**Flange-mounted servo motor with holding brake and absolute encoder**

**Who and why**
- Builders of machine tools, presses and printing machines order it from our catalogue to drive feed axes.
- They want a sealed motor that starts and reverses often, and that holds and knows its position when power fails.

**Ratings**
- 57 N m lasting at standstill, 187 N m peak
- 3,000 rpm top speed, with 9 kW lasting there
- Runs from a 400 V cabinet drive (540 to 750 V link)
- Air of 0 to 40 °C, no fan, no coolant
- Side load of 1,500 N at the middle of the shaft end, for 20,000 hours at a mean of 2,000 rpm
- Holds 57 N m without power
- IP65

**Must fit**
- Machine seat 192 mm square, with a pilot of 130 j6, 4 mm high
- Four M12 screws on a 215 mm circle, tightened from the motor's side with a straight key; four M10 threads on a 165 mm circle
- Shaft end 32 k6, 60 mm long, key 10 x 8 x 45, M10 centre thread
- Customers' cable sets: a 12-pole round bayonet power plug and a 12-pole M23 signal plug

**Limits**
- Length 650 mm over everything, shaft end included
- Height 290 mm from the seat's lower edge, with the power plug and the bend of its cable
- Mass 65 kg; it must be possible to sling it

**Business**
- 3,000 a year
- Factory cost below €1,600
- We are a metalworking shop that builds electric motors. Our lathes take 300 mm of length. We have no equipment for forming plastic strip.

---

**What the ratings ask**

Torque sets the active length, heat sets the lasting power, and the side load sets the front bearing. At 3,000 rpm, 9 kW is 9,000 / 314 = 29 N m, half the standstill torque, but iron loss is then at its highest. The design has to satisfy both cases.

**Getting 57 N m into the frame**

1. **Direct drive.** A smaller motor behind a 3:1 gearhead would have to run at 9,000 rpm, and it adds backlash to a feed axis. The rotor therefore drives the shaft end directly.

2. **Neodymium magnets.** The stator is 170 mm outside, 115 in the bore and 260 long. Rated torque asks a shear of 57 / (2π × 0.0575² × 0.26) = 10.6 kPa at the bore, which is moderate for natural cooling. Ferrite is cheaper, but gives about 0.4 T against 1.13 T for warm neodymium. The stack would grow to 260 × 1.13 / 0.4 = 735 mm, longer than the whole motor may be.

3. **Skew in the rotor.** There are 24 slots and 8 poles, so the magnets tend to lock at every 15 degree slot pitch. Five magnet rings, each turned 3 degrees on, spread this over one pitch. Skewing the stator instead would twist every slot, liner and coil.

4. **Thick rotor sheets.** The rotor's flux is steady, so its sheets can be 2 mm S355: 130 of them, where 0.35 mm sheet would need 743. The cost aim decides this. The stator's flux alternates at 200 Hz and does need 0.35 mm M270-35A. We buy that stack welded.

5. **Holding the magnets.** At 3,000 rpm each 42 g magnet pulls outward with 0.0423 × 314² × 0.0546 = 228 N. Eight of them load the 0.3 mm glass band to 8 × 228 / (2π × 0.3 × 52) = 19 MPa. The running gap outside the band is 1 mm.

**Getting the heat out**

6. **Extruded aluminium housing.** A 421 mm casting with 1 degree of draft would change by 7 mm a side. Iron would add about 3.4 litres × 4.5 kg = 15 kg to an estimated 55 and break the mass limit. Extruded 6063 brings the corner channels and 24 outside grooves with it. The channel walls lie 12 mm from the M12 axes, so a 20 mm washer and a straight key pass.

7. **Shrink fit on the stator.** The housing is heated to 160 °C and the stack goes in against a shoulder. The interference is 0.25 mm, or 0.21 for the loosest pair. It falls by 0.002 a kelvin, so 0.03 is left at 108 °C.

**A shaft longer than our lathes**

8. **Three pieces.** The shaft measures 507 mm. It is made as a 191 mm drive end, a 277 mm tube and a 139 mm tail, all C45, shrunk together, welded and then ground as one. Peak torque loads the 2.5 mm fillet round the 50 mm collar to 187,000 / (25 × 1.77 × π × 50) = 27 MPa, without help from the shrink fit. At the shaft end's keyway, taken as a round bar of 27 mm, peak torque gives 48 MPa of shear and the side load 16 MPa of bending, together about 85 MPa before notch effects. Neither sum covers fatigue from reversals, nor the 66 N m with which the side load bends the weld at every turn; both must be worked out before release.

9. **One fixed bearing, one floating.** Between the bearings, 402 mm apart, aluminium outgrows steel by about 0.4 mm when hot. Two fixed bearings would fight that. The front 6207 is clamped; the rear 6206 slides in a steel sleeve against a wave spring.
   - The front bearing takes 1,500 × 454 / 402.5 = 1,690 N, plus about 100 N of rotor weight.
   - With 25.5 kN of dynamic rating, (25.5 / 1.79)³ million turns at 2,000 rpm is about 24,000 hours. A heavier series isn't needed.

**Brake and encoder**

10. **Brake at the drive end.** Behind the rotor, its torque would reach the load through both welded joints. In front it acts directly on the drive shaft, and it reaches about 22 mm into the winding head, which saves that length. The bought 70 N m permanent-magnet brake holds without current.

11. **Encoder at the tail.** It sits in a 1:10 taper with one M5 screw. A thin sprung arm stops its body from turning and lets it follow run-out. It has its own housing, so it can be changed without opening the motor.

**Connections under 290 mm**

12. **Socket on its side.** The housing's top is 191 mm above the lower edge. An upright socket adds 18, and a 16 mm cable bent at five diameters adds 80. That makes 289 before the plug's own length. The socket therefore points left. The box is split at 40 degrees, so its opening faces away from the plug and a hand can push the contacts home from behind.

**How the pieces are made**

| Pieces | Material and process | What that asks of the shape |
|---|---|---|
| Housing | 6063, extruded, bored, drilled | constant section |
| Front flange, rear shield, encoder housing, power box, box lid | A380, die-cast; fits machined | draft, cored thick places, stock of 0.5 on machined faces |
| Shaft pieces, sleeve, balance rings | C45, turned; shaft and sleeve ground | under 300 mm long |
| Bearing retainer | S235, turned from tube | one plate, two spigots |
| Rotor sheets | S355, stamped | one outline for all five rings |
| Slot liners and wedges | PET profile, cut to length | constant section, 0.5 wall; bought as profile, since we can't fold strip |
| Torque arm, encoder lid | spring steel 301; 5052 sheet; laser-cut | flat |
| Gaskets, nameplate | FKM, foam, PET foil; die-cut | flat |

Bought: stator stack, winding wire, magnets, brake, encoder, bearings, seals, sockets, lifting eyes, hot-surface labels and fasteners. Die tools pay back at 3,000 a year; milling the flange and shield from solid would not suit the cost aim.

**Leads**

- Phases and earth run in 6 mm² leads. A coil turn has six 1.25 mm wires, so 36 A is 4.9 A/mm².
- Brake leads pass through a notch in the stator's back to a plug on the brake.
- Earth ends on its own screw in the housing.
- The encoder's cable stays inside its housing.

**Assembly**

1. Line, wind, wedge, lace and impregnate the stator; shrink the housing onto it.
2. Join, weld and grind the shaft. Fit sheets, balance rings, magnets and band; balance.
3. On the bench, fit the brake and the rear bearing to the rotor, press on the flange with its front bearing and retainer already in place, screw the brake to it, and gauge the brake's 0.3 mm gap while it can be seen.
4. Guide the rotor in, plug in the brake just before it is home, and fit eight M6 screws.
5. Close the rear with sleeve, spring and shield.
6. Bond the earth, then fit the power box, contacts and lid.
7. Fit and align the encoder, then its housing, socket and lid. Glue on the nameplate and the two hot-surface labels. Test.

**Check against the brief**

- **57 N m lasting, 187 N m peak:** to be tested. The estimate is 1.6 N m/A, so 36 A lasting. At peak the iron begins to saturate, and about 125 A is allowed for.
- **3,000 rpm on 400 V:** to be tested. 1.6 × 314 / √3 = 290 V; measure the generated voltage on the first sample.
- **9 kW in 40 °C air:** to be tested. Losses of 475 W at an estimated 7 W/K put the housing at 108 °C and the winding at about 127 °C.
- **Side load and life:** bearing fatigue met by calculation, 24,000 hours against 20,000. The grease's life at about 100 °C is to be tested.
- **Holding 57 N m:** met cold by the brake's rating of 70 N m; to be tested with the motor hot, where a loss of 19% would miss it. Get the maker's hot torque, and fit a larger brake if it is under 57.
- **Position after power loss:** met by the multiturn encoder.
- **IP65:** to be tested.
- **Mounting face, shaft end and plugs:** face and shaft end met (192 mm square, pilot 130 × 4, end 32 × 60), with one nuisance: the lifting eyes stand in the channels of the upper M12 screws. The front one must be unscrewed before its screw is fitted, the rear one before a long key can pass. Both sockets have 12 poles, but must be tried with a customer's cable set.
- **Length:** met, 582.5 mm with screw heads. **Height:** met, 258 mm without the plug. The plug points sideways on an axis 233 mm up, so it may be up to 110 mm across; its cable must bend level or down.
- **Mass:** met on estimate. The pieces add up to 54.6 kg, about 55 kg with resin and leads; weigh the first motor. Two M8 eyes take the sling, at 140 kg each straight up; for a slanting pull their rings must be turned into line.
- **Cost:** not costed; quotes must be set against the €1,600 before tools are ordered. Thick rotor sheets, die castings and the plain 6207 serve it.
- **300 mm lathe limit:** met by the turned pieces, the longest 277 mm. Boring the 421 mm housing and grinding the 507 mm shaft need other machines; confirm that we have them, or buy the work in.

**Weak spots still open**

- The surface, at up to 108 °C, is hot enough to burn, and the encoder lives beside it. A yellow hot-surface label is therefore glued to each side of the housing at its rear end, where hands come to the plugs and the encoder. A label only warns, so the manual tells the machine's builder to guard the motor against touch without shutting off its cooling air. The encoder must be rated for this heat, which isn't shown, or be insulated from it.
- PET liners and wedges are near their limit of about 130 °C at an estimated 127 °C. Unless an ageing test clears them, they must change to a higher-grade profile, such as PPS.
- Changing the brake means drawing the rotor.
- The shaft depends on preheated welds in C45. Qualify the weld procedure, or change to a steel that welds readily.

design.py (build123d, millimetres) builds the pieces and their assembly, and ends with product, the parts list, where each made piece names the folder of its shop programs. Its other words: bodies: what moves as one, the first standing still; joins: how the copies of a body hold; joints: a tree, each at 0 in the pose drawn; cables: drawn only; order: each copy with the way it comes from, and how far; show: about six seconds of the product at work; stands: false if it is held, hung or bolted down; mounted: what a wall, door or bench holds; yearly: how many are made in a year; spec: the ratings, loads, sizes and flows of such a product; drives: what moves each axis; tools: tool points with their payload; tolerances: datums, sizes and fits that matter, by piece. Part 1 of 3:

FILE: design.py
"""Flange-mounted synchronous servo motor, frame 192, with holding brake and absolute encoder.

Motor frame: z along the shaft and out of the mounting face, y up, x to the right as seen facing the shaft.
Sections of round pieces are lists of (radius, z), or (radius, z, corner radius).
"""
import math

from build123d import *


FLANGE_W, FLANGE_CORNER, FLANGE_T = 192, 21, 17
MOUNT_PCD, MOUNT_D = 215, 14
GEAR_PCD, GEAR_THREAD, GEAR_DEPTH = 165, 10, 12
PILOT_D, PILOT_BORE, PILOT_H, PILOT_FLOOR = 130, 120, 4, -2
RING_POCKET_R, RING_POCKET_DEPTH, CORNER_POCKET_DEPTH = (66.2, 83.5), 13, 10.5
BRAKE_PCD, BRAKE_ANGLES, BRAKE_CBORE_D, BRAKE_CBORE_DEPTH = 105, range(30, 360, 60), 10, 8
RETAINER_PCD, RETAINER_ANGLES = 86, range(0, 360, 90)  # tapped through; the screws' thread lock seals them
JACK_PCD, JACK_ANGLES, JACK_DEPTH = 107, range(60, 360, 120), 7
BACK_CORES, BACK_CORE_DEPTH = ((49, 49), (65.5, 65.5), (88.5, 72), (72, 88.5)), 11  # thick places are cored from behind
STOCK = 0.5  # left on castings for machining
FLANGE_DRAFT = 1
EDGE_BREAK = 0.3  # on the cut edges of flange, housing and rear shield that a hand meets

# ---- Housing
HOUSING_W, HOUSING_L = 189, 421
CHANNEL_AT, CHANNEL_R = 64, 12  # round the mounting bolts: room for M12 cap screws on 20 mm washers to ISO 8738
GROOVES, GROOVE_W = ((38.5, 6), (49.5, 6.5), (58.5, 6.5)), 5  # from the middle, depth
TIE_AT, TIE_THREAD, TIE_DEPTH = (57, 78), 6, 16
SPIGOT_D, SPIGOT_L, SPIGOT_PLAY, SEAT_DEPTH, RELIEF_D = 176, 9, 0.08, 10, 175
SPIGOT_GROOVE_D, SPIGOT_GROOVE_AT, SPIGOT_GROOVE_W = 172.8, 2.8, 2.7  # for a 2 mm cord
SHOULDER_D, SHOULDER_L = 167, 3  # the stator goes in from the rear and stops here
SEAT_UNDERCUT, SEAT_RUN_ON = (0.4, 4), 8  # depth and width at the shoulder; the seat runs on behind the stack
SEAT_LEAD_IN, SEAT_LEAD_ANGLE = 1.2, 20
LEAD_WAY_W, LEAD_WAY_R = 10, 86  # extruded; takes the brake's leads past the shoulder
EYE_X, EYE_SEAT, EYE_SPOT_D, EYE_THREAD, EYE_DEPTH = 82.5, 63.8, 21, 8, 14
EYES = ((EYE_X, -78, 5), (-EYE_X, -320, 98))  # x, z, turn of the ring
NAMEPLATE, NAMEPLATE_AT = (72, 31, 0.2), (2, -63.5)
HOT_LABEL, HOT_LABEL_AT = (29, 3, 0.2), (-6, -390)  # a triangle: from middle to corner, corner radius, thickness; one on each side
REAR = -FLANGE_T - HOUSING_L

# ---- Stator: 24 slots, 8 poles
# The housing is shrunk on at 160 C. It outgrows the stack by 0.002 a kelvin, so the loosest pair (0.21) grips up to 128 C.
STATOR_D, STATOR_BORE, STATOR_SHRINK = 170, 115, 0.25
STACK_FRONT, STACK_L, LAMINATION_T = -90, 260, 0.35
SLOTS, TOOTH_W, SLOT_MOUTH, SLOT_TOP, SLOT_BOTTOM, SLOT_R = 24, 7.6, 3, 59, 75.5, 1.8
NOTCH_ANGLES, NOTCH_W, NOTCH_DEPTH = range(30, 360, 60), 8, 1.8  # the yoke carries 1.4 T, and 1.6 T under a notch
LINER_T, LINER_CUFF = 0.5, 3  # the thinnest wall of a drawn profile
WEDGE_T, WEDGE_R, WEDGE_LEG = 0.5, 1, 3.5  # a U under the tooth tips, whose legs lap the liner's from inside
COIL_SPAN = 3  # slots
SHORT_HEAD_R, SHORT_HEAD_Z, LONG_HEAD_BEND, HEAD_BORE = (76, 82), (4, 23), 20.5, 126
SLOT_PITCH, LINER_TOP = 360 / SLOTS, SLOT_TOP + 0.1
STACK_MIDDLE, STACK_REAR = STACK_FRONT - STACK_L / 2, STACK_FRONT - STACK_L

# ---- Rotor: five rings of magnets, skewed by one slot pitch in all
CORE_D, CORE_BORE, CORE_SHRINK = 106, 52, 0.08
ROTOR_SHEET_T = 2  # the rotor's flux is steady, so its sheets are thicker than the stator's
CORE_HOLE_D, CORE_HOLE_PCD = 14, 78
POLES, MAGNET_RINGS, MAGNET_T, MAGNET_ARC, BAND_T = 8, 5, 3.2, 37, 0.3
POLE_RIB_H, POLE_RIB_W = 1, 7.2  # each magnet lies between two ribs, and each row between the balance rings' rims
MAGNET_L = 50  # a sheet shorter than its pack, which is stacked to length: the next pack's ribs stand across its ends
CORE_KEY, CORE_KEYWAY_DEPTH, CORE_KEY_PLAY = (6, 4, 250), 2.5, 0.1  # DIN 6885-3
RING_TURNS = (-141, -93, 0, 93, 141)  # a sheet has a keyway for each ring; less whole poles, these are steps of 3 degrees
BALANCE_D, BALANCE_HUB_D, BALANCE_T, BALANCE_WEB = 109, 64, 6, 3.5
RING_L, RING_SHEETS = STACK_L / MAGNET_RINGS, round(STACK_L / MAGNET_RINGS / ROTOR_SHEET_T)

# ---- Shaft: end 32 k6 to DIN 748 but 2 longer, key to DIN 6885, centre hole to DIN 332 DS
SHAFT_D, SHAFT_L, CENTRE_THREAD, CENTRE_DEPTH = 32, 60, 10, 22
KEY, KEY_AT, KEYWAY_DEPTH, KEY_ANGLE, KEY_FIT = (10, 8, 45), 32.5, 5, 125, 0.03  # P9
UNDERCUT_DEPTH, UNDERCUT_W, UNDERCUT_R = 0.3, 2.5, 0.8  # DIN 509 E, at the end's shoulder
BRAKE_KEY, BRAKE_SEAT_D, BRAKE_SEAT_AT, BRAKE_HUB_L = (12, 8, 25), 44, -43, 27
CIRCLIPS = {35: (33, 1.5, 1.6), 44: (41.5, 1.75, 1.85)}  # DIN 471 by shaft: groove's diameter, thickness, groove's width
# The lathe takes 300 mm, so two ends are shrunk into a tube, welded all round and ground with it as one shaft
JOINT_D, JOINT_L, JOINT_SHRINK, COLLAR_L = 38, 50, 0.04, 4
TUBE_VENT_D = 3  # under the core's key; lets the air out while the ends are set in and welded
TUBE_FRONT, TUBE_L, TUBE_BORE, TUBE_COLLAR_D, TUBE_COLLAR_L = -81, 277, 34.9, 56, 3
TAIL_END, TAPER_D, TAPER_L, TAIL_THREAD_DEPTH = -447, 9.25, 12, 24  # 1 : 10 seat of the encoder
TUBE_REAR = TUBE_FRONT - TUBE_L

# ---- Bearings, seal and brake: bore, outside, width
FRONT_BEARING, FRONT_BEARING_AT = (35, 72, 17), -13  # 6207
REAR_BEARING, REAR_BEARING_AT = (30, 62, 16), -416  # 6206
BEARING_FIT = 0.01  # the middle of k6, on the shaft's end too
ABUTMENT_D = 65  # DIN 5418: the shoulder for the front bearing's outer ring
BEARING_SHIM = (56, 72, 0.3)  # DIN 988, picked so that the retainer clamps the outer ring
SEAL, SEAL_PRESS, THROAT_D = (35, 50, 7), 0.2, 48  # DIN 3760; the circlip, spread, passes the throat behind it
RETAINER_D, RETAINER_BORE, RETAINER_T, RETAINER_SINK_D = 118, 56, 5, 11.4
REGISTER_L, REGISTER_PLAY = 2, 0.05  # the retainer's two spigots: into the bearing's seat, and into the brake
DOWEL, DOWEL_AT, DOWEL_HOLE_D, DOWEL_HOLE_DEPTH = (4, 16), (BRAKE_PCD / 2, 0), 4.3, 7  # tight in the retainer; clocks it on the flange, and the brake on it
SLEEVE_D, SLEEVE_L, SLEEVE_SHRINK, SLEEVE_PLAY = 70, 22, 0.09, 0.055  # shrinking in takes 0.03 of the play
SLEEVE_RELIEF_DEPTH, SLEEVE_RELIEF_L = 0.2, 8  # at the foot of the seat: the shield's stiff floor stands clear of the sleeve
# The spring's room varies by 0.4 either way with the lengths under "tolerances" and opens 0.45 when hot: 115 to 205 N of preload
SPRING_H, SPRING_FREE, SPRING_T, SPRING_WAVES = 4, 6.5, 0.7, 3
BRAKE_D, BRAKE_BORE, BRAKE_MAGNET_L, BRAKE_GAP = 110, 62, 31, 0.3
FRONT_SHOULDER = FRONT_BEARING_AT - FRONT_BEARING[2]
HUB_FACE = FRONT_SHOULDER - REGISTER_L
BRAKE_FACE = HUB_FACE - RETAINER_T
BRAKE_SHIM = (45, 55, 0.5)  # DIN 988, one on each side of the hub; retainer and shaft hold the gap to 0.05, and these make up for the brake's own length
BRAKE_HUB_REAR = TUBE_FRONT + COLLAR_L + BRAKE_SHIM[2]
BRAKE_KEY_AT, BRAKE_CLIP_AT = BRAKE_HUB_REAR + BRAKE_HUB_L / 2, BRAKE_HUB_REAR + BRAKE_HUB_L + BRAKE_SHIM[2]
CIRCLIP_GROOVES = ((FRONT_BEARING[0], FRONT_BEARING_AT), (BRAKE_SEAT_D, BRAKE_CLIP_AT))
BRAKE_PLUG, BRAKE_PLUG_AT = (9, 13, 6), (0, 60, -6)

# ---- Rear shield, from the housing's end
SHIELD_T, SHIELD_EAR_R, SHIELD_DRAFT, WASHER_T = 9, 6.5, 1.5, 1.6
SHIELD_BOSS_AT, SHIELD_BOSS_D, SHIELD_BOSS_H = (70, 19), 28, 10
SHIELD_WALL, SHIELD_RIBS, SHIELD_HOLE_D, SHIELD_PAD_R = 4.5, 8, 34, 55.5
CAP_PILOT_D, CAP_PILOT_PLAY, CAP_PILOT_H, CAP_SCREW_PCD, CAP_SCREW_ANGLES = 78, 0.08, 4, 89, range(0, 360, 90)
CAP_GROOVE_D, CAP_GROOVE_W, CAP_GROOVE_DEPTH = 100, 2.8, 1.5
SLEEVE_FLOOR = REAR_BEARING_AT - REAR_BEARING[2] - SPRING_H - REAR

# ---- Encoder and its housing
CAP_R, CAP_L, CAP_RIB_PCD, CAP_RIB_R, CAP_RIB_ANGLES = 54.3, 70.8, 110, 5, (54, 126, 234, 306)
CAP_FLOOR, CAP_INNER_R, CAP_REBATE_R = 4.5, (49.9, 51.1), 53.6
CAP_LID_T = 2.28
PAD_ANGLE, PAD_W, PAD_TOP, PAD_AT = 120, 29, 60.5, -26
PAD_CORE, PAD_CORE_AT, PAD_CORE_DEPTH = (4, 21), 55.5, 12  # the pad is cored from the shield's side
FEEDBACK_HOLE_D, FEEDBACK_PITCH, FEEDBACK_FLANGE_T, FEEDBACK_NECK = 20, 19.8, 3, 9.5  # M23 flange socket
FEEDBACK_GROOVE_D, FEEDBACK_GROOVE_AT, FEEDBACK_CORD, FEEDBACK_LEAD_IN = 17.6, -3.5, 1.5, 0.8
ENCODER_D, ENCODER_L, ENCODER_PCD, ENCODER_SHAFT_L = 58, 44, 42, 28
ARM_T, ARM_PCD, ARM_BORE, ARM_EAR_W, ARM_PAD_D = 0.3, 69, 18, 8, 7
LEAF_W, LEAF_SPAN, LEAF_GAP, OUTER_LEAF_AT = 0.9, 35, 2, 27
ARM_ANGLES = (PAD_ANGLE - 90, PAD_ANGLE + 90)
CAP_FRONT = REAR - SHIELD_T
ENCODER_FRONT = CAP_FRONT - CAP_PILOT_H - ARM_T

# ---- Power box: x to the right, y to the rear, z up from the seat of its foot's gasket
BOX_AT, BOX_W, BOX_H, BOX_SHOULDER = -376, 48.6, 67, -47
BARREL_H, BARREL_D, BARREL_MOUTH = 42, 48.4, -60
SPLIT_AT, SPLIT_ANGLE, SPLIT_ENDS = (-6, 30), 40, (-53.5, 39.5)
LID_FLANGE_T, LID_H, LID_SCREW_Y = 8.5, 36.5, 21.5
BOX_WALL, BOX_FLOOR, BOX_SCREW_PITCH = 3.7, 4, 29
SOCKET_SEAT_D, SOCKET_SEAT_L, SOCKET_THROAT_D, SOCKET_PLAY, SOCKET_LEAD_IN = 40, 13, 33, 0.06, 0.8
SOCKET_GROOVE_D, SOCKET_GROOVE_AT, SOCKET_CORD = 37.6, -3.5, 1.5
SET_SCREW, SET_SCREW_AT, SET_SCREW_ANGLES, DOG, DOG_TIP_R = (4, 5), -8.5, (155, 205), (2.5, 1.25), 18.8  # under the barrel; they hold and clock the socket
LEAD_HOLE_D, LEAD_HOLE_Y, EARTH_Y = 23, -1, 16.3
BOX_FOOT_W, BOX_FOOT_R, LID_PAD, LID_PAD_Y = 39, 3, (7, 3.9), 22.55  # the screws clamp these, and they set the gaskets' squeeze
SOCKET_D, SOCKET_L, INSERT_D = 46, 18, 38
SOCKET_FLOOR = 2  # joins the bayonet ring to the shank and closes the keyways' ends
POWER_CONTACT_R, SIGNAL_CONTACT_R = 13, (5.7, 14)
CONTACT_CHAMBER, CONTACT_SUNK = 7.5, 4  # insulation beyond each end of a contact: over 8 of creepage to the box, where IEC 60664-1 asks 6.3 at 630 V
SOCKET_KEYWAYS, SOCKET_KEYWAY_R = ((0, 4), (140, 2), (220, 2)), 20.6  # angle from the top, width: the plug goes in one way only
GASKET_T, FOAM_T, GASKET_GAP = 1, 1.2, 0.8  # rubber and foam as cut, both as squeezed

# ---- Blind threads
CAP_SCREW_DEPTH, M3_DEPTH, LID_SCREW_DEPTH, FEEDBACK_SCREW_DEPTH = 8.5, 8.5, 7.5, 5.7

# ---- Ratings: the rated torque lasts at standstill (335 W of loss), and half of it at top speed.
# There, at 200 Hz and 1.5 T, the 0.35 mm iron loses 320 W, copper 75, seals and bearings 50 and the brake 30.
# At 7 W/K and in air of 40 C the housing reaches 108 C and the class F winding 127 C.
RATED_TORQUE, PEAK_TORQUE, TOP_RPM, RADIAL_LOAD = 57, 187, 3000, 1500

PITCH = {2.5: 0.45, 3: 0.5, 4: 0.7, 5: 0.8, 6: 1, 8: 1.25, 10: 1.5}
CLEARANCE = {3: 3.4, 4: 4.5, 5: 5.5, 6: 6.6}
UP = (Align.CENTER, Align.CENTER, Align.MIN)
DOWN = (Align.CENTER, Align.CENTER, Align.MAX)


# ---------------------------------------------------------------- patterns and sketches
def polar(r, angle):
    return r * math.cos(math.radians(angle)), r * math.sin(math.radians(angle))


def on_circle(pcd, angles):
    return [polar(pcd / 2, a) for a in angles]


def square(pitch):
    return [(i * pitch / 2, j * pitch / 2) for i, j in ((1, 1), (-1, 1), (-1, -1), (1, -1))]


def tan(degrees):
    return math.tan(math.radians(degrees))


CORNERS = range(45, 360, 90)
TIE_HOLES = [(i * a, j * b) for i, j in square(2) for a, b in (TIE_AT, TIE_AT[::-1])]
REAR_TIE_HOLES = TIE_HOLES[1::2]


def outline(points, plane=Plane.XY):
    """A polygon; a third number rounds that corner."""
    with BuildSketch(plane) as s:
        Polygon(*[p[:2] for p in points], align=None)
        for x, y, r in (p for p in points if len(p) > 2 and p[2]):
            fillet(s.vertices().sort_by_distance((x, y, 0))[0], r)
    return s.sketch


def contour(points):
    return outline(points, Plane.XZ)


def tap_drill(thread):
    return round(thread - PITCH[thread] + 0.01, 1)


def drill_depth(thread, depth):
    return depth + 3 * PITCH[thread]


def tapped(thread, depth):
    """A blind tapped hole down from z = 0, with the drill's point."""
    core, bottom = tap_drill(thread) / 2, drill_depth(thread, depth)
    with BuildPart() as hole:
        revolve(contour([(0, 0), (thread / 2, 0), (thread / 2, -depth), (core, -depth), (core, -bottom), (0, -bottom - core * tan(20))]), Axis.Z)
    return hole.part


def cone(d, height, draft=2, edge=0):
    """A cast boss or core pin: d across at its free end, which lies at z = height; its root reaches 1 past z = 0."""
    root = -math.copysign(1, height)
    with BuildPart() as boss:
        revolve(contour([(0, root), (d / 2 + abs(height - root) * tan(draft), root), (d / 2, height, edge), (0, height)]), Axis.Z)
    return boss.part


def pocket(sketch, depth, draft=2, floor_r=1):
    """A cast pocket down from z = 0, with draft and a rounded floor."""
    with BuildPart() as room:
        extrude(sketch, depth, dir=(0, 0, -1), taper=draft)
        fillet(room.edges().group_by(Axis.Z)[0], floor_r)
    return room.part


def channels():
    """The four corner channels that let a key reach the mounting bolts."""
    with BuildSketch() as s:
        with Locations(*square(2 * CHANNEL_AT + 4 * CHANNEL_R)):
            RectangleRounded(4 * CHANNEL_R, 4 * CHANNEL_R, CHANNEL_R)
    return s.sketch


def rim_edges(part, *levels):
    """The outer edges of the plane faces at these levels."""
    faces = part.faces().filter_by(Plane.XY)
    widest = [max((f for f in faces if abs(f.center().Z - z) < 0.01), key=lambda f: f.bounding_box().diagonal) for z in levels]
    return [edge for f in widest for edge in f.outer_wire().edges()]


def spigot_section(face, way):
    """The turned spigot with its O-ring groove, from the face outward along way."""
    r, root = (SPIGOT_D - SPIGOT_PLAY) / 2, SPIGOT_GROOVE_D / 2
    steps = [(r, 0), (r, SPIGOT_GROOVE_AT), (root, SPIGOT_GROOVE_AT), (root, SPIGOT_GROOVE_AT + SPIGOT_GROOVE_W),
             (r, SPIGOT_GROOVE_AT + SPIGOT_GROOVE_W), (r, SPIGOT_L - 0.8), (r - 0.8, SPIGOT_L)]
    return [(x, face + way * z) for x, z in steps]


# ---------------------------------------------------------------- housing
def housing_profile():
    with BuildSketch() as s:
        Rectangle(HOUSING_W, HOUSING_W)
        add(channels(), mode=Mode.SUBTRACT)
        with PolarLocations(HOUSING_W / 2, 4):
            for across, depth in GROOVES:
                with Locations((0, across), (0, -across)):
                    RectangleRounded(2 * depth, GROOVE_W, 2, mode=Mode.SUBTRACT)
        fillet([v for v in s.vertices() if max(abs(v.X), abs(v.Y)) > HOUSING_W / 2 - 0.01], 0.8)
    return s.sketch


def lead_way():
    with BuildSketch() as s:
        with Locations((0, LEAD_WAY_R - LEAD_WAY_W / 2)):
            RectangleRounded(LEAD_WAY_W, LEAD_WAY_W, 1)
    return s.sketch


STATOR_STOP, STATOR_MOUTH = STACK_FRONT + FLANGE_T, STACK_REAR + FLANGE_T - SEAT_RUN_ON


def make_housing():
    """Extruded; z = 0 is its front end."""
    seat, relief, bore, (under, width) = SPIGOT_D / 2, RELIEF_D / 2, STATOR_D / 2, SEAT_UNDERCUT
    stator_seat = [(relief, STATOR_STOP + SHOULDER_L), (SHOULDER_D / 2, STATOR_STOP + SHOULDER_L), (SHOULDER_D / 2, STATOR_STOP),
                   (bore + under, STATOR_STOP), (bore + under, STATOR_STOP - width), (bore, STATOR_STOP - width),
                   (bore, STATOR_MOUTH + SEAT_LEAD_IN / tan(SEAT_LEAD_ANGLE)), (bore + SEAT_LEAD_IN, STATOR_MOUTH), (relief, STATOR_MOUTH)]
    top = Plane((0, HOUSING_W / 2, BOX_AT + FLANGE_T), x_dir=(1, 0, 0), z_dir=(0, 1, 0))
    with BuildPart() as housing:
        extrude(housing_profile() - lead_way(), -HOUSING_L)
        chamfer(rim_edges(housing, 0, -HOUSING_L), EDGE_BREAK)
        revolve(contour([(0, 0), (seat + 0.8, 0), (seat, -0.8), (seat, -SEAT_DEPTH), (relief, -SEAT_DEPTH), *stator_seat, (relief, SEAT_DEPTH - HOUSING_L),
                         (seat, SEAT_DEPTH - HOUSING_L), (seat, 0.8 - HOUSING_L), (seat + 0.8, -HOUSING_L), (0, -HOUSING_L)]), Axis.Z, mode=Mode.SUBTRACT)
        with Locations(*TIE_HOLES, *[Location((*at, -HOUSING_L), (180, 0, 0)) for at in REAR_TIE_HOLES]):
            add(tapped(TIE_THREAD, TIE_DEPTH), mode=Mode.SUBTRACT)
        with BuildSketch(top):
            with Locations((0, LEAD_HOLE_Y)):
                Circle(LEAD_HOLE_D / 2)
            with Locations(*square(BOX_SCREW_PITCH), (0, EARTH_Y)):
                Circle(2)
        extrude(amount=-15, mode=Mode.SUBTRACT)
        with Locations(*[Location((x, EYE_SEAT, z + FLANGE_T), (-90, 0, 0)) for x, z, _ in EYES]):
            Cylinder(EYE_SPOT_D / 2, 10, align=UP, mode=Mode.SUBTRACT)
            add(tapped(EYE_THREAD, EYE_DEPTH), mode=Mode.SUBTRACT)
    return housing.part


# ---------------------------------------------------------------- front flange
def flange_outline():
    with BuildSketch() as s:
        Rectangle(FLANGE_W, FLANGE_W)
        chamfer(s.vertices(), FLANGE_CORNER)
        fillet(s.vertices(), 3)
    return s.sketch


def ring_pocket():
    with BuildSketch() as s:
        Circle(RING_POCKET_R[1])
        Circle(RING_POCKET_R[0], mode=Mode.SUBTRACT)
        Polygon((2, 50), (43, 45), (57, 86), (2, 95), align=None, mode=Mode.INTERSECT)
        with Locations((0, 75)):
            Circle(3.6, mode=Mode.SUBTRACT)  # ejector pad on the rib
        fillet(s.vertices(), 2)
    return s.sketch


def corner_pocket():
    with BuildSketch() as s:
        with BuildLine():
            Polyline((50, 74.5), (25, 89.5), (66.5, 89.5), (66, 77.5))
            ThreePointArc((66, 77.5), (59.5, 69), (50, 74.5))
        make_face()
        fillet([v for v in s.vertices() if v.Y > 80 or v.X < 51], 2.2)
    return s.sketch


def brake_boss(height):
    """A screw boss on a rib from hub to wall"""
    with BuildPart() as boss:
        with BuildSketch() as s:
            Circle(6.6)
            with Locations((-1.5, 0)):
                Rectangle(25, 4)
            fillet([v for v in s.vertices() if abs(v.X) < 7 and abs(v.Y) > 1], 1.5)
        extrude(amount=height, taper=-1.5)
    return boss.part


def rim_pocket():
    """Thins the rim from behind, under the housing's end"""
    with BuildSketch() as s:
        with Locations((0, 83)):
            Rectangle(53, 20)
        Circle(SPIGOT_D / 2 + 1.3, mode=Mode.SUBTRACT)
        fillet(s.vertices(), 1.6)
    return s.sketch


def flange_casting():
    """As it leaves the die: parted at the back of the rim, cored from both sides."""
    back, hub, seat = -FLANGE_T - STOCK, HUB_FACE - STOCK, FRONT_BEARING[1] / 2 - STOCK
    spigot, floor = -FLANGE_T - SPIGOT_L - STOCK, PILOT_FLOOR - 4.5
    with BuildPart() as casting:
        extrude(Pos(0, 0, back) * flange_outline(), FLANGE_T + 2 * STOCK, taper=FLANGE_DRAFT)
        Cylinder(PILOT_D / 2 - 3, 2 * FLANGE_W, mode=Mode.SUBTRACT)
        revolve(contour([(23, PILOT_FLOOR + STOCK), (59.2, PILOT_FLOOR + STOCK, 0.8), (59.6, PILOT_H + STOCK), (65.4, PILOT_H + STOCK), (65.7, STOCK),
                         (65.7, back), (62, back), (61.4, floor, 1), (41.4, floor, 1), (40.7, hub), (seat + 0.2, hub),
                         (seat - 0.5, FRONT_BEARING_AT - STOCK), (ABUTMENT_D / 2, FRONT_BEARING_AT - STOCK), (ABUTMENT_D / 2 - 0.4, -6, 1), (28.6, -6, 1), (28.3, -10), (22.6, -10)]), Axis.Z)
        revolve(contour([(81, back + 1), (90, back + 1), (90, back), (SPIGOT_D / 2 + STOCK + 0.3, back, 0.6), (SPIGOT_D / 2 + STOCK, spigot), (83, spigot), (82.4, back, 0.8), (81, back)]), Axis.Z)
        with Locations((0, 0, floor)):
            with Locations(*on_circle(RETAINER_PCD, RETAINER_ANGLES)):
                add(cone(9, hub - floor))
            with Locations(*on_circle(JACK_PCD, JACK_ANGLES)):
                add(cone(10, -9, edge=1))
            with Locations((-(RETAINER_PCD + JACK_PCD) / 4, 0)):
                add(cone(7.5, -7.5))  # joins the two bosses that stand in line
        with Locations((0, 0, hub)), PolarLocations(BRAKE_PCD / 2, len(BRAKE_ANGLES), BRAKE_ANGLES[0]):
            add(brake_boss(floor + 1 - hub))
        with BuildSketch(Plane.XY.offset(hub)):  # the dowel's boss, on a rib
            with Locations(DOWEL_AT):
                Circle(4)
                Rectangle(DOWEL_AT[0] - RETAINER_PCD / 2, 3, align=(Align.MAX, Align.CENTER))
        extrude(amount=floor + 1 - hub, taper=-1)
        with Locations((0, 0, back)), Locations(*on_circle(GEAR_PCD - 4, CORNERS)):
            add(cone(11, -2.5, 5, 1))
        with Locations((0, 0, STOCK)):
            pockets = [pocket(ring_pocket(), RING_POCKET_DEPTH + STOCK), pocket(corner_pocket(), CORNER_POCKET_DEPTH + STOCK)]
            with PolarLocations(0, 4):
                add(pockets + [half.mirror(Plane.YZ) for half in pockets], mode=Mode.SUBTRACT)
            with Locations(*on_circle(GEAR_PCD, CORNERS)):
                add(cone(7.3, -16), mode=Mode.SUBTRACT)
            with Locations(*on_circle(MOUNT_PCD, CORNERS)):
                add(cone(12, -16.5), mode=Mode.SUBTRACT)
        with Locations((0, 0, back)), PolarLocations(0, 4):
            add(pocket(rim_pocket(), BACK_CORE_DEPTH).mirror(Plane.XY), mode=Mode.SUBTRACT)
            with Locations(*BACK_CORES):
                add(cone(4.2, BACK_CORE_DEPTH, edge=1), mode=Mode.SUBTRACT)
        with Locations((0, 0, PILOT_FLOOR + STOCK)), Locations(*on_circle(RETAINER_PCD, RETAINER_ANGLES), *on_circle(JACK_PCD, JACK_ANGLES)):
            add(cone(3, -9.5), mode=Mode.SUBTRACT)
        with Locations((0, 0, hub)):
            with Locations(*on_circle(RETAINER_PCD, RETAINER_ANGLES)):
                add(cone(3, 10), mode=Mode.SUBTRACT)
            with Locations(DOWEL_AT):
                add(cone(3, DOWEL_HOLE_DEPTH + 1), mode=Mode.SUBTRACT)
        with Locations(*on_circle(BRAKE_PCD, BRAKE_ANGLES)):
            with Locations((0, 0, PILOT_FLOOR + STOCK)):
                add(cone(8.4, -BRAKE_CBORE_DEPTH, 3), mode=Mode.SUBTRACT)
            with Locations((0, 0, hub)):
                add(cone(4, 15), mode=Mode.SUBTRACT)
    return casting.part


FLANGE_PILOT = [(PILOT_D / 2, 0), (PILOT_D / 2, PILOT_H - 0.6), (PILOT_D / 2 - 0.6, PILOT_H)]
FLANGE_RECESS = [(PILOT_BORE / 2 + 0.5, PILOT_H), (PILOT_BORE / 2, PILOT_H - 0.5), (PILOT_BORE / 2, PILOT_FLOOR),
                 (SEAL[1] / 2 + 0.6, PILOT_FLOOR), (SEAL[1] / 2, PILOT_FLOOR - 0.6), (SEAL[1] / 2, PILOT_FLOOR - SEAL[2]),
                 (THROAT_D / 2, PILOT_FLOOR - SEAL[2]), (THROAT_D / 2, -11)]
FLANGE_SEAT = [(FRONT_BEARING[1] / 2 + 0.6, HUB_FACE), (FRONT_BEARING[1] / 2, HUB_FACE + 0.6),
               (FRONT_BEARING[1] / 2, FRONT_BEARING_AT + BEARING_SHIM[2]), (ABUTMENT_D / 2 - 1.5, FRONT_BEARING_AT + BEARING_SHIM[2])]


def make_front_flange():
    """Die-cast; z = 0 is the mounting face. The edges of its pockets and holes are broken like the rim's but drawn square"""
    with BuildPart() as flange:
        add(flange_casting())
        revolve(contour([(130, 0), *FLANGE_PILOT, *FLANGE_RECESS, (0, -11), (0, 10), (130, 10)]), Axis.Z, mode=Mode.SUBTRACT)
        revolve(contour([(130, -FLANGE_T), *spigot_section(-FLANGE_T, -1), (80, -FLANGE_T - SPIGOT_L), (80, HUB_FACE), *FLANGE_SEAT, (FLANGE_SEAT[-1][0], -40), (130, -40)]), Axis.Z, mode=Mode.SUBTRACT)
        chamfer(rim_edges(flange, 0, -FLANGE_T), EDGE_BREAK)
        with Locations(*on_circle(MOUNT_PCD, CORNERS)):
            Hole(MOUNT_D / 2, 2 * FLANGE_T)
        with Locations(*TIE_HOLES):
            Hole(CLEARANCE[TIE_THREAD] / 2, 2 * FLANGE_T)
        with Locations(*on_circle(GEAR_PCD, CORNERS)):
            add(tapped(GEAR_THREAD, GEAR_DEPTH), mode=Mode.SUBTRACT)
        with Locations((0, 0, PILOT_FLOOR)):
            with Locations(*on_circle(BRAKE_PCD, BRAKE_ANGLES)):
                CounterBoreHole(CLEARANCE[5] / 2, BRAKE_CBORE_D / 2, BRAKE_CBORE_DEPTH, -HUB_FACE)
            with Locations(*on_circle(RETAINER_PCD, RETAINER_ANGLES)):
                Hole(2.5, -HUB_FACE)
            with Locations(*on_circle(JACK_PCD, JACK_ANGLES)):
                add(tapped(5, JACK_DEPTH), mode=Mode.SUBTRACT)
        r, floor = DOWEL_HOLE_D / 2, HUB_FACE + DOWEL_HOLE_DEPTH
        revolve(Pos(*DOWEL_AT) * contour([(0, HUB_FACE), (r, HUB_FACE), (r, floor), (0, floor + r * tan(31))]), Axis((*DOWEL_AT, 0), (0, 0, 1)), mode=Mode.SUBTRACT)
    return flange.part


def register(d, face, way):
    """One of the retainer's spigots, from its end to the plate's rim."""
    r, end = (d - REGISTER_PLAY) / 2, face + way * REGISTER_L
    return [(r - 0.4, end), (r, end - way * 0.4), (r, face), (RETAINER_D / 2, face)]


BEARING_REGISTER, BRAKE_REGISTER = register(FRONT_BEARING[1], 0, -1), register(BRAKE_BORE, RETAINER_T, 1)


def make_bearing_retainer():
    """Clamps the front bearing's outer ring and centres the brake; z = 0 lies on the flange's hub"""
    with BuildPart() as retainer:
        revolve(contour([(RETAINER_BORE / 2, -REGISTER_L), *BEARING_REGISTER, *BRAKE_REGISTER[::-1], (RETAINER_BORE / 2, RETAINER_T + REGISTER_L)]), Axis.Z)
        with Locations(*on_circle(BRAKE_PCD, BRAKE_ANGLES)):
            Hole(CLEARANCE[5] / 2)
        with Locations(DOWEL_AT):
            Hole(DOWEL[0] / 2)
        with Locations((0, 0, RETAINER_T)), Locations(*on_circle(RETAINER_PCD, RETAINER_ANGLES)):
            CounterSinkHole(CLEARANCE[5] / 2, RETAINER_SINK_D / 2, counter_sink_angle=90)
    return retainer.part


# ---------------------------------------------------------------- rear shield
def shield_outline():
    with BuildSketch() as s:
        Circle(HOUSING_W / 2 - 0.3)
        with PolarLocations(0, 4):
            SlotCenterPoint((sum(TIE_AT) / 2,) * 2, TIE_AT, 2 * SHIELD_EAR_R)
        add(channels(), mode=Mode.SUBTRACT)
        fillet([v for v in s.vertices() if abs(math.hypot(v.X, v.Y) - HOUSING_W / 2 + 0.3) < 0.01 and min(abs(v.X), abs(v.Y)) > 1], 3)
    return s.sketch


def shield_casting():
    """As it leaves the die: parted at the rim's front face."""
    floor, hub, ring = SHIELD_WALL - SHIELD_T, SLEEVE_FLOOR + SLEEVE_L + STOCK, -SHIELD_T - CAP_PILOT_H - STOCK
    pad, seat, pilot = -SHIELD_T - STOCK, SLEEVE_D / 2 - STOCK, CAP_PILOT_D / 2 + STOCK
    with BuildPart() as casting:
        extrude(Pos(0, 0, STOCK) * shield_outline(), SHIELD_T + STOCK, dir=(0, 0, -1))
        draft([f for f in casting.faces() if abs(f.normal_at().Z) < 0.01], Plane((0, 0, STOCK), z_dir=(0, 0, -1)), SHIELD_DRAFT)
        Cylinder(83.5, 4 * SHIELD_T, mode=Mode.SUBTRACT)
        revolve(contour([(16.5, SLEEVE_FLOOR + STOCK), (seat - 0.6, SLEEVE_FLOOR + STOCK, 0.8), (seat + 0.2, hub), (40, hub), (41, floor, 1.5),
                         (82, floor, 1.5), (83, SPIGOT_L + STOCK), (SPIGOT_D / 2 + STOCK, SPIGOT_L + STOCK), (SPIGOT_D / 2 + STOCK + 0.3, STOCK),
                         (SPIGOT_D / 2, -SHIELD_T), (SHIELD_PAD_R - 0.3, -SHIELD_T), (SHIELD_PAD_R - 0.6, pad), (pilot + 0.3, pad), (pilot, ring), (34.3, ring), (33.7, -3, 1.5), (16.2, -3)]), Axis.Z)
        with Locations((0, 0, -3)), Locations(*on_circle(ARM_PCD, ARM_ANGLES)):
            add(cone(6.6, ring + 3))
        with BuildSketch(Plane.XY.offset(floor - 1)):
            with PolarLocations(62, SHIELD_RIBS):
                Rectangle(47, 4.5)
        extrude(amount=9, taper=3)
        with Locations((0, 0, floor)), Locations(*on_circle(CAP_SCREW_PCD, CAP_SCREW_ANGLES)):
            add(cone(9.5, 10.5, edge=1))
        with Locations((*SHIELD_BOSS_AT, -SHIELD_T)):
            add(cone(SHIELD_BOSS_D, -SHIELD_BOSS_H, 5, 2))
        with Locations((*SHIELD_BOSS_AT, floor)):
            add(cone(SHIELD_BOSS_D - 2.5 * SHIELD_WALL, -SHIELD_BOSS_H, 3, 1), mode=Mode.SUBTRACT)
    return casting.part


SHIELD_SEAT = [(SLEEVE_D / 2 + 0.6, SLEEVE_FLOOR + SLEEVE_L), (SLEEVE_D / 2, SLEEVE_FLOOR + SLEEVE_L - 0.6), (SLEEVE_D / 2, SLEEVE_FLOOR), (15, SLEEVE_FLOOR)]
SHIELD_RELIEF = [(SLEEVE_D / 2, SLEEVE_FLOOR + SLEEVE_RELIEF_L), (SLEEVE_D / 2 + SLEEVE_RELIEF_DEPTH, SLEEVE_FLOOR + SLEEVE_RELIEF_L - SLEEVE_RELIEF_DEPTH / tan(15)),
                 (SLEEVE_D / 2 + SLEEVE_RELIEF_DEPTH, SLEEVE_FLOOR)]
SHIELD_PILOT = [((CAP_PILOT_D - CAP_PILOT_PLAY) / 2, -SHIELD_T), ((CAP_PILOT_D - CAP_PILOT_PLAY) / 2, 0.5 - SHIELD_T - CAP_PILOT_H),
                ((CAP_PILOT_D - CAP_PILOT_PLAY) / 2 - 0.5, -SHIELD_T - CAP_PILOT_H)]


def make_rear_shield():
    """Die-cast; z = 0 lies on the housing's end. Both edges of its rim are broken by EDGE_BREAK and drawn square"""
    ring = -SHIELD_T - CAP_PILOT_H
    with BuildPart() as shield:
        add(shield_casting())
        revolve(contour([(130, 0), *spigot_section(0, 1), (80, SPIGOT_L), (80, SLEEVE_FLOOR + SLEEVE_L), *SHIELD_SEAT[:2], *SHIELD_RELIEF, SHIELD_SEAT[-1], (15, 40), (130, 40)]), Axis.Z, mode=Mode.SUBTRACT)
        revolve(contour([(SHIELD_PAD_R, -SHIELD_T), *SHIELD_PILOT, (25, ring), (25, -20), (SHIELD_PAD_R, -20)]), Axis.Z, mode=Mode.SUBTRACT)
        Hole(SHIELD_HOLE_D / 2, SHIELD_T)
        with BuildSketch(Plane.XY.offset(-SHIELD_T)):
            Circle((CAP_GROOVE_D + CAP_GROOVE_W) / 2)
            Circle((CAP_GROOVE_D - CAP_GROOVE_W) / 2, mode=Mode.SUBTRACT)
        extrude(amount=CAP_GROOVE_DEPTH, mode=Mode.SUBTRACT)
        with Locations(*REAR_TIE_HOLES):
            Hole(CLEARANCE[TIE_THREAD] / 2, 2 * SHIELD_T)
        with Locations(*[Location((*at, -SHIELD_T), (180, 0, 0)) for at in on_circle(CAP_SCREW_PCD, CAP_SCREW_ANGLES)]):
            add(tapped(4, CAP_SCREW_DEPTH), mode=Mode.SUBTRACT)
        with Locations(*[Location((*at, ring), (180, 0, 0)) for at in on_circle(ARM_PCD, ARM_ANGLES)]):
            add(tapped(3, M3_DEPTH), mode=Mode.SUBTRACT)
    return shield.part


def tube_section(bore, outside, length, chamfer=0.5):
    a, b, c = bore / 2, outside / 2, chamfer
    return [(a + c, 0), (b - c, 0), (b, c), (b, length - c), (b - c, length), (a + c, length), (a, length - c), (a, c)]


def make_bearing_sleeve():
    """The steel seat in which the rear bearing floats"""
    with BuildPart() as sleeve:
        revolve(contour(tube_section(REAR_BEARING[1] + SLEEVE_PLAY, SLEEVE_D + SLEEVE_SHRINK, SLEEVE_L)), Axis.Z)
    return sleeve.part


# ---------------------------------------------------------------- encoder housing
PAD = Plane((*polar(PAD_TOP, PAD_ANGLE), PAD_AT), x_dir=(0, 0, 1), z_dir=(*polar(1, PAD_ANGLE), 0))


def feedback_core_pin():
    """What the slide forms: the socket's hole, before it is bored."""
    with BuildPart() as pin:
        with Locations(PAD):
            add(cone(FEEDBACK_HOLE_D - 2.5, CAP_INNER_R[0] - 2 - PAD_TOP, 3))
    return pin.part


def cap_casting():
    """As it leaves the die: parted at the front face, cored from the rear, with a slide for the socket's hole."""
    end, inner = -CAP_L - STOCK, CAP_INNER_R
    with BuildPart() as casting:
        with Locations((0, 0, STOCK)):
            Cone(CAP_R - 0.9, CAP_R, STOCK - end, align=DOWN)
            with Locations(*on_circle(CAP_RIB_PCD, CAP_RIB_ANGLES)):
                Cone(CAP_RIB_R - 0.6, CAP_RIB_R + 0.2, STOCK - end, align=DOWN)
        with BuildSketch(Plane.XY.offset(STOCK)):
            with PolarLocations(PAD_TOP + STOCK + 0.3 - 8, 1, PAD_ANGLE):
                RectangleRounded(16, PAD_W + 0.5, 1.5)
        extrude(amount=PAD_AT - PAD_W / 2 - STOCK, taper=0.75)
        revolve(contour([(0, STOCK), (CAP_PILOT_D / 2 - STOCK - 0.3, STOCK), (CAP_PILOT_D / 2 - STOCK, -CAP_FLOOR), (inner[0], -CAP_FLOOR, 0.8), (inner[1], end), (0, end)]), Axis.Z, mode=Mode.SUBTRACT)
        add(feedback_core_pin(), mode=Mode.SUBTRACT)
        with BuildSketch(mode=Mode.PRIVATE) as core:
            RectangleRounded(*PAD_CORE, 1.5)
        with Locations((0, 0, STOCK)), PolarLocations(PAD_CORE_AT, 1, PAD_ANGLE):
            add(pocket(core.sketch, PAD_CORE_DEPTH, 2.5, 0.8), mode=Mode.SUBTRACT)
    return casting.part


def make_encoder_housing():
    """Die-cast; z = 0 lies on the rear shield. The lid lies on the tips of the ribs, its gasket in the rebate between them."""
    bore = CAP_PILOT_D / 2
    with BuildPart() as cap:
        add(cap_casting())
        revolve(contour([(0, 5), (70, 5), (70, 0), (bore + 0.5, 0), (bore, -0.5), (bore, -CAP_FLOOR - 1), (0, -CAP_FLOOR - 1)]), Axis.Z, mode=Mode.SUBTRACT)
        split(bisect_by=Plane.XY.offset(-CAP_L))
        with Locations((0, 0, GASKET_GAP - CAP_L)):
            Cylinder(CAP_REBATE_R, 2 * GASKET_GAP, align=DOWN, mode=Mode.SUBTRACT)
        with Locations(*on_circle(CAP_SCREW_PCD, CAP_SCREW_ANGLES)):
            Hole(CLEARANCE[4] / 2, CAP_FLOOR + 1)
        with Locations(*[Location((*at, -CAP_L), (180, 0, 0)) for at in on_circle(CAP_RIB_PCD, CAP_RIB_ANGLES)]):
            add(tapped(3, M3_DEPTH), mode=Mode.SUBTRACT)
        with Locations(PAD):
            Box(2 * PAD_W, 2 * PAD_W, 5, align=UP, mode=Mode.SUBTRACT)
            CounterSinkHole(FEEDBACK_HOLE_D / 2, FEEDBACK_HOLE_D / 2 + FEEDBACK_LEAD_IN, PAD_TOP - CAP_INNER_R[0] + 2, 90)
            with Locations(*square(FEEDBACK_PITCH)):
                add(tapped(2.5, FEEDBACK_SCREW_DEPTH), mode=Mode.SUBTRACT)
    return cap.part


def cap_lid_outline():
    with BuildSketch() as s:
        Circle(CAP_R - 0.9)
        with Locations(*on_circle(CAP_RIB_PCD, CAP_RIB_ANGLES)):
            Circle(CAP_RIB_R - 0.6)
        fillet([v for v in s.vertices() if abs(math.hypot(v.X, v.Y) - CAP_R + 0.9) < 0.01 and min(abs(v.X), abs(v.Y)) > 1], 2)
        with Locations(*on_circle(CAP_RIB_PCD, CAP_RIB_ANGLES)):
            Circle(CLEARANCE[3] / 2, mode=Mode.SUBTRACT)
    return s.sketch


def make_encoder_lid():
    with BuildPart() as lid:
        extrude(cap_lid_outline(), CAP_LID_T)
    return lid.part


def make_encoder_gasket():
    with BuildPart() as gasket:
        Cylinder(CAP_REBATE_R - 0.2, FOAM_T, align=UP)
        Hole(CAP_INNER_R[1] - 3)
    return gasket.part


def make_torque_arm():
    """A frame between two crossed pairs of leaves: those to the encoder give in x, those to the shield in y, and all along the axis; against turning they act lengthwise.
    About 65 N/mm radially, 2,100 N m/rad against turning"""
    inner, outer, window = ENCODER_PCD / 2, OUTER_LEAF_AT, (ARM_PAD_D - LEAF_W) / 2 + LEAF_GAP
    with BuildPart() as arm:
        with BuildSketch() as s:
            RectangleRounded(2 * inner + LEAF_W, 2 * outer + LEAF_W, 4)
            SlotCenterToCenter(ARM_PCD, ARM_EAR_W, rotation=90)
            with GridLocations(2 * inner - LEAF_W - window, 0, 2, 1):
                RectangleRounded(window, LEAF_SPAN, LEAF_GAP / 2, mode=Mode.SUBTRACT)
            with GridLocations(0, 2 * outer - LEAF_W - LEAF_GAP, 1, 2):
                SlotOverall(LEAF_SPAN, LEAF_GAP, mode=Mode.SUBTRACT)
            with GridLocations(ENCODER_PCD, 0, 2, 1):
                Circle(ARM_PAD_D / 2)
            on_pad = lambda v: abs(abs(abs(v.X) - inner) - LEAF_W / 2) < 0.01 and abs(v.Y) < ARM_PAD_D
            on_ear = lambda v: abs(abs(v.Y) - outer - LEAF_W / 2) < 0.01 and abs(v.X) < ARM_EAR_W
            fillet([v for v in s.vertices() if on_pad(v) or on_ear(v)], LEAF_GAP / 2)
            Circle(ARM_BORE / 2, mode=Mode.SUBTRACT)
            with Locations(*on_circle(ARM_PCD, (90, 270)), *on_circle(ENCODER_PCD, (0, 180))):
                Circle(CLEARANCE[3] / 2, mode=Mode.SUBTRACT)
        extrude(amount=ARM_T)
    return arm.part


# ---------------------------------------------------------------- power box
SPLIT = Plane((SPLIT_AT[0], 0, SPLIT_AT[1]), x_dir=(polar(1, -SPLIT_ANGLE)[0], 0, polar(1, -SPLIT_ANGLE)[1]), z_dir=(polar(1, SPLIT_ANGLE)[1], 0, polar(1, SPLIT_ANGLE)[0]))
BARREL = Plane((BARREL_MOUTH, 0, BARREL_H), x_dir=(0, 0, 1), z_dir=(-1, 0, 0))
DOG_TIPS = [Rot(0, 0, angle) * Location((DOG_TIP_R, 0, SET_SCREW_AT), (0, 90, 0)) for angle in SET_SCREW_ANGLES]  # in the barrel's frame, z outward


def box_half(z, inside=False):
    """Half the box's width at a height; its walls lean out by their draft."""
    return BOX_W / 2 - BOX_WALL + z * tan(1.3) if inside else BOX_W / 2 + z * tan(0.8)


def box_opening():
    """The way for the leads and the earth lug through floor and gasket."""
    with BuildSketch() as s:
        Circle(15)
        with Locations((0, 10)):
            RectangleRounded(19, 20.6, 3)
        fillet([v for v in s.vertices() if abs(math.hypot(v.X, v.Y) - 15) < 0.01 and v.Y > 1], 2)
    return s.sketch


def box_room():
    """What the upper half of the die forms inside the box."""
    top, wall = BOX_H + 5, BOX_SHOULDER + 5.5
    with BuildPart() as room:
        with BuildSketch(Plane.XY.offset(BOX_FLOOR)):
            RectangleRounded(2 * box_half(BOX_FLOOR, True), 2 * box_half(BOX_FLOOR, True), 2)
        extrude(amount=top - BOX_FLOOR, taper=-1.3)
        fillet(room.edges().group_by(Axis.Z)[0], 1)
        trough = BARREL_D / 2 - 4
        extrude(outline([(-trough + 0.4, BARREL_H - trough, trough - 0.6), (trough - 0.4, BARREL_H - trough, trough - 0.6), (trough + 0.9, top), (-trough - 0.9, top)], Plane.YZ.offset(wall - 2)), -wall - 13, dir=(1, 0, 0))
        split(bisect_by=Plane((wall, 0, BOX_H - 7), z_dir=(1, 0, tan(1.5))))
        # Ribs for the lid's screws, each with a narrower one that bears the gasket where it passes inside the screw
        for x, y, rib in ((-7.5, LID_SCREW_Y + 2, (15, 10.8, 2)), (SPLIT_AT[0], LID_SCREW_Y, (7.6, 9.4, 1.4))):
            with BuildSketch():
                with Locations((x, y), (x, -y)):
                    RectangleRounded(*rib)
            extrude(amount=SPLIT_AT[1] + 12, taper=1.3, mode=Mode.SUBTRACT)
    return room.part


def box_casting():
    """As it leaves the die: parted along the lid's face, with a slide for the barrel."""
    top, r, foot = BOX_H + 5, BARREL_D / 2, -GASKET_GAP - STOCK
    with BuildPart() as casting:
        with BuildSketch(Plane.XY.offset(foot)):
            RectangleRounded(BOX_W, BOX_W, 1.5)
        extrude(amount=top, taper=-0.8)
        extrude(outline([(-r, BARREL_H - 2), (r, BARREL_H - 2), (box_half(BARREL_H), BARREL_H), (box_half(top), top), (-box_half(top), top), (-box_half(BARREL_H), BARREL_H)], Plane.YZ.offset(BOX_SHOULDER)), -BOX_SHOULDER - 20, dir=(1, 0, 0))
        with Locations(BARREL):
            revolve(contour([(0, STOCK), (r - 0.5, STOCK), (r - 0.1, BARREL_MOUTH - BOX_SHOULDER), (r - 0.1, BARREL_MOUTH + 20), (0, BARREL_MOUTH + 20)]).moved(BARREL.location), Axis(BARREL.origin, BARREL.z_dir))
        split(bisect_by=SPLIT.offset(STOCK), keep=Keep.BOTTOM)
        add(box_room(), mode=Mode.SUBTRACT)
        extrude(Pos(0, 0, BOX_FLOOR + 1) * box_opening(), BOX_FLOOR + 1 - foot, dir=(0, 0, -1), taper=-2.5, mode=Mode.SUBTRACT)
        add(box_core_pin(), mode=Mode.SUBTRACT)
    return casting.part

def box_core_pin():
    """What the slide forms inside the barrel."""
    seat, throat = SOCKET_SEAT_D / 2, SOCKET_THROAT_D / 2
    with BuildPart() as pin:
        revolve(contour([(0, STOCK), (seat - 0.3, STOCK), (seat - 0.9, STOCK - SOCKET_SEAT_L), (throat + 0.3, STOCK - SOCKET_SEAT_L), (throat, -20), (0, -20)]).moved(BARREL.location), Axis(BARREL.origin, BARREL.z_dir))
    return pin.part


def make_power_box():
    seat = SOCKET_SEAT_D / 2
    with BuildPart() as box:
        add(box_casting())
        split(bisect_by=Plane.XY.offset(-GASKET_GAP))
        with BuildSketch():
            Rectangle(2 * BOX_W, 2 * BOX_W)
            RectangleRounded(BOX_FOOT_W, BOX_FOOT_W, BOX_FOOT_R, mode=Mode.SUBTRACT)
        extrude(amount=-GASKET_GAP, mode=Mode.SUBTRACT)
        split(bisect_by=SPLIT, keep=Keep.BOTTOM)
        revolve(contour([(0, 5), (30, 5), (30, 0), (seat + SOCKET_LEAD_IN, 0), (seat, -SOCKET_LEAD_IN), (seat, -SOCKET_SEAT_L), (0, -SOCKET_SEAT_L)]).moved(BARREL.location), Axis(BARREL.origin, BARREL.z_dir), mode=Mode.SUBTRACT)
        with Locations(*square(BOX_SCREW_PITCH)):
            Hole(CLEARANCE[4] / 2, BOX_FLOOR + 1)
        with Locations(BARREL), Locations(*DOG_TIPS):
            Cylinder(SET_SCREW[0] / 2, 2 * SET_SCREW[1], align=UP, mode=Mode.SUBTRACT)
        with Locations(SPLIT), Locations((0, LID_SCREW_Y), (0, -LID_SCREW_Y)):
            add(tapped(3, LID_SCREW_DEPTH), mode=Mode.SUBTRACT)
    return box.part


def split_outline():
    """The box's rim, in the plane of the lid."""
    half = [box_half(SPLIT.from_local_coords((s, 0, 0)).Z) for s in SPLIT_ENDS]
    return outline([(SPLIT_ENDS[0], -half[0], 1), (SPLIT_ENDS[1], -half[1], 1), (SPLIT_ENDS[1], half[1], 1), (SPLIT_ENDS[0], half[0], 1)])


def lid_casting():
    """A faceted hood on a flange; z = 0 lies on the gasket."""
    left, right = SPLIT_ENDS
    hood = {LID_FLANGE_T: [(-46.3, 19.4), (0, 18), (33.2, 19.6)], LID_H: [(-12, 15.3), (4.5, 14.8), (6.5, 14.9)]}
    room = {0: [(-46, 16.2), (35, 16.2)], LID_H - 3.2: [(-11, 11.9), (4.8, 11.7)]}
    with BuildPart() as casting:
        extrude(split_outline(), LID_FLANGE_T, taper=2)
        extrude(contour([(left - 2, 0), (right + 2, 0), (right + 2, 0.5), (right, 1.5), (33.2, LID_FLANGE_T), (-46.3, LID_FLANGE_T), (left, 2.5), (left - 2, 1)]), 30, both=True, mode=Mode.INTERSECT)
        loft([outline([(x, -y) for x, y in side] + side[::-1], Plane.XY.offset(z)) for z, side in hood.items()], ruled=True)
        loft([outline([(x, -y, 2) for x, y in side] + [(x, y, 2) for x, y in side[::-1]], Plane.XY.offset(z)) for z, side in room.items()], ruled=True, mode=Mode.SUBTRACT)
        with BuildSketch():
            with Locations((0, LID_PAD_Y), (0, -LID_PAD_Y)):
                RectangleRounded(*LID_PAD, 0.8)
        extrude(amount=GASKET_GAP, dir=(0, 0, -1), taper=5)
    return casting.part


def make_box_lid():
    with BuildPart() as lid:
        add(lid_casting())
        with Locations((0, LID_SCREW_Y), (0, -LID_SCREW_Y)):
            Hole(CLEARANCE[3] / 2, LID_FLANGE_T + 1)
    return lid.part


def make_box_gasket():
    with BuildPart() as gasket:
        with BuildSketch():
            RectangleRounded(BOX_W, BOX_W, 1.5)
            RectangleRounded(BOX_FOOT_W + 0.4, BOX_FOOT_W + 0.4, BOX_FOOT_R + 0.2, mode=Mode.SUBTRACT)
            add(box_opening(), mode=Mode.SUBTRACT)
        extrude(amount=GASKET_T)
    return gasket.part


def make_lid_gasket():
    with BuildPart() as gasket:
        with BuildSketch():
            add(split_outline())
            with Locations((-5.5, 0)):
                RectangleRounded(81, 33, 2, mode=Mode.SUBTRACT)
            with Locations((0, LID_SCREW_Y + 3), (0, -LID_SCREW_Y - 3)):
                RectangleRounded(LID_PAD[0] + 0.4, 6 + CLEARANCE[3], 1, mode=Mode.SUBTRACT)
        extrude(amount=FOAM_T)
    return gasket.part


def make_nameplate():
    with BuildPart() as plate:
        with BuildSketch():
            RectangleRounded(*NAMEPLATE[:2], 1.5)
        extrude(amount=NAMEPLATE[2])
    return plate.part


def make_hot_label():
    """Its sign is printed, and not drawn"""
    r, corner, thick = HOT_LABEL
    with BuildPart() as label:
        extrude(outline([(*polar(r, a), corner) for a in (90, 210, 330)]), thick)
    return label.part


# ---------------------------------------------------------------- stator
def slot_half(x, inset=0):
    """Half a slot's width at x; the teeth have parallel sides."""
    return x * tan(SLOT_PITCH / 2) - (TOOTH_W / 2 + inset) / math.cos(math.radians(SLOT_PITCH / 2))


def slot_room(top, inset):
    bottom = SLOT_BOTTOM - inset
    return [(top, -slot_half(top, inset)), (bottom, -slot_half(bottom, inset), SLOT_R - inset), (bottom, slot_half(bottom, inset), SLOT_R - inset), (top, slot_half(top, inset))]


def slot_outline():
    mouth = STATOR_BORE / 2 - 1.5
    return outline([(mouth, -SLOT_MOUTH / 2), (SLOT_TOP, -SLOT_MOUTH / 2), *slot_room(SLOT_TOP, 0), (SLOT_TOP, SLOT_MOUTH / 2), (mouth, SLOT_MOUTH / 2)])


def stator_outline():
    """The notches in its back take the stack's welds, and clock it on the mandrel that sets it in; the top one takes the brake's leads."""
    with BuildSketch() as s:
        Circle((STATOR_D + STATOR_SHRINK) / 2)
        Circle(STATOR_BORE / 2, mode=Mode.SUBTRACT)
        with PolarLocations(0, SLOTS, SLOT_PITCH / 2):
            add(slot_outline(), mode=Mode.SUBTRACT)
        with PolarLocations(STATOR_D / 2, len(NOTCH_ANGLES), NOTCH_ANGLES[0]):
            RectangleRounded(2 * NOTCH_DEPTH, NOTCH_W, 1, mode=Mode.SUBTRACT)
    return s.sketch


def make_stator_pack():
    """Its sheets are drawn as one body"""
    with BuildPart() as pack:
        extrude(stator_outline(), STACK_L)
    return pack.part


def make_slot_liner():
    with BuildPart() as liner:
        with BuildSketch():
            add(outline(slot_room(LINER_TOP, 0)))
            add(outline(slot_room(LINER_TOP - 1, LINER_T)), mode=Mode.SUBTRACT)
        extrude(amount=STACK_L / 2 + LINER_CUFF, both=True)
    return liner.part


def wedge_room(tip, inset):
    """From the wedge's back to x = tip; inset counts from its outside."""
    back, side, r = SLOT_TOP + inset, LINER_T + inset, WEDGE_R - inset
    return [(back, -slot_half(back, side), r), (tip, -slot_half(tip, side)), (tip, slot_half(tip, side)), (back, slot_half(back, side), r)]


def make_slot_wedge():
    with BuildPart() as wedge:
        with BuildSketch():
            add(outline(wedge_room(SLOT_TOP + WEDGE_LEG, 0)))
            add(outline(wedge_room(SLOT_TOP + WEDGE_LEG + 1, WEDGE_T)), mode=Mode.SUBTRACT)
        extrude(amount=STACK_L / 2 + LINER_CUFF, both=True)
    return wedge.part


def coil_side(sign):
    """The wire bundle in one of a coil's two slots; it narrows to lie between the wedge's legs."""
    top, bottom = SLOT_TOP + WEDGE_T, SLOT_BOTTOM - LINER_T
    narrow, wide = slot_half(top, LINER_T + WEDGE_T + 0.15), slot_half(bottom, LINER_T)
    return outline([(top, -narrow, 1.5), (bottom, -wide, 1.5), (bottom, wide, 1.5), (top, narrow, 1.5)]).rotate(Axis.Z, sign * COIL_SPAN * SLOT_PITCH / 2)


def make_long_coil():
    """Eight turns of six 1.25 mm wires; its ends arch over those of the short coils."""
    bend, tooth = STACK_L / 2 + LONG_HEAD_BEND, (COIL_SPAN - 1) * SLOT_PITCH / 2
    with BuildPart() as coil:
        hinge = Axis((0, 0, bend), (*polar(1, -tooth), 0))
        side = Pos(0, 0, bend) * coil_side(-1)
        extrude(coil_side(-1), bend)
        revolve(side.rotate(hinge, -90), hinge, 90)
        revolve(side.rotate(hinge, -90), Axis.Z, tooth)
        with Locations((0, 0, STACK_L / 2 + LINER_CUFF)):
            Cylinder(HEAD_BORE / 2, 3 * LONG_HEAD_BEND, align=UP, mode=Mode.SUBTRACT)
        mirror(about=Plane.XZ)
        mirror(about=Plane.XY)
    return coil.part


def make_short_coil():
    """The same turns; its ends are pressed outward, behind the long coils."""
    (inner, outer), (low, high) = SHORT_HEAD_R, [STACK_L / 2 + z for z in SHORT_HEAD_Z]
    reach, leg = COIL_SPAN * SLOT_PITCH / 2 + 4.5, 9
    with BuildPart() as coil:
        revolve(contour([(HEAD_BORE / 2, low), (outer, low, 3), (outer, high, 3), (HEAD_BORE / 2, high, 15)]).rotate(Axis.Z, -reach), Axis.Z, reach)
        with BuildSketch():
            Circle(inner)
            Polygon((0, 0), polar(2 * outer, leg - reach), polar(2 * outer, reach - leg), align=None, mode=Mode.INTERSECT)
        extrude(amount=high + 1, mode=Mode.SUBTRACT)
        extrude(coil_side(-1), low)
        mirror(about=Plane.XZ)
        mirror(about=Plane.XY)
    return coil.part


def make_lacing():
    """One tie of glass tape round both tiers of a winding head."""
    inner = HEAD_BORE / 2 - 1.3
    loop = lambda t: [(inner - t, SHORT_HEAD_Z[0] - t, 2 + t), (SHORT_HEAD_R[1] + t, SHORT_HEAD_Z[0] - t, 3 + t), (SHORT_HEAD_R[1] + t, SHORT_HEAD_Z[1] + t, 3),
                      (SLOT_BOTTOM + t, LONG_HEAD_BEND + 15.6 + t, 2), (inner - t, LONG_HEAD_BEND + 13.6 + t, 1 + t)]
    with BuildPart() as tie:
        revolve((contour(loop(0.6)) - contour(loop(0))).rotate(Axis.Z, -1.2), Axis.Z, 2.4)
    return tie.part
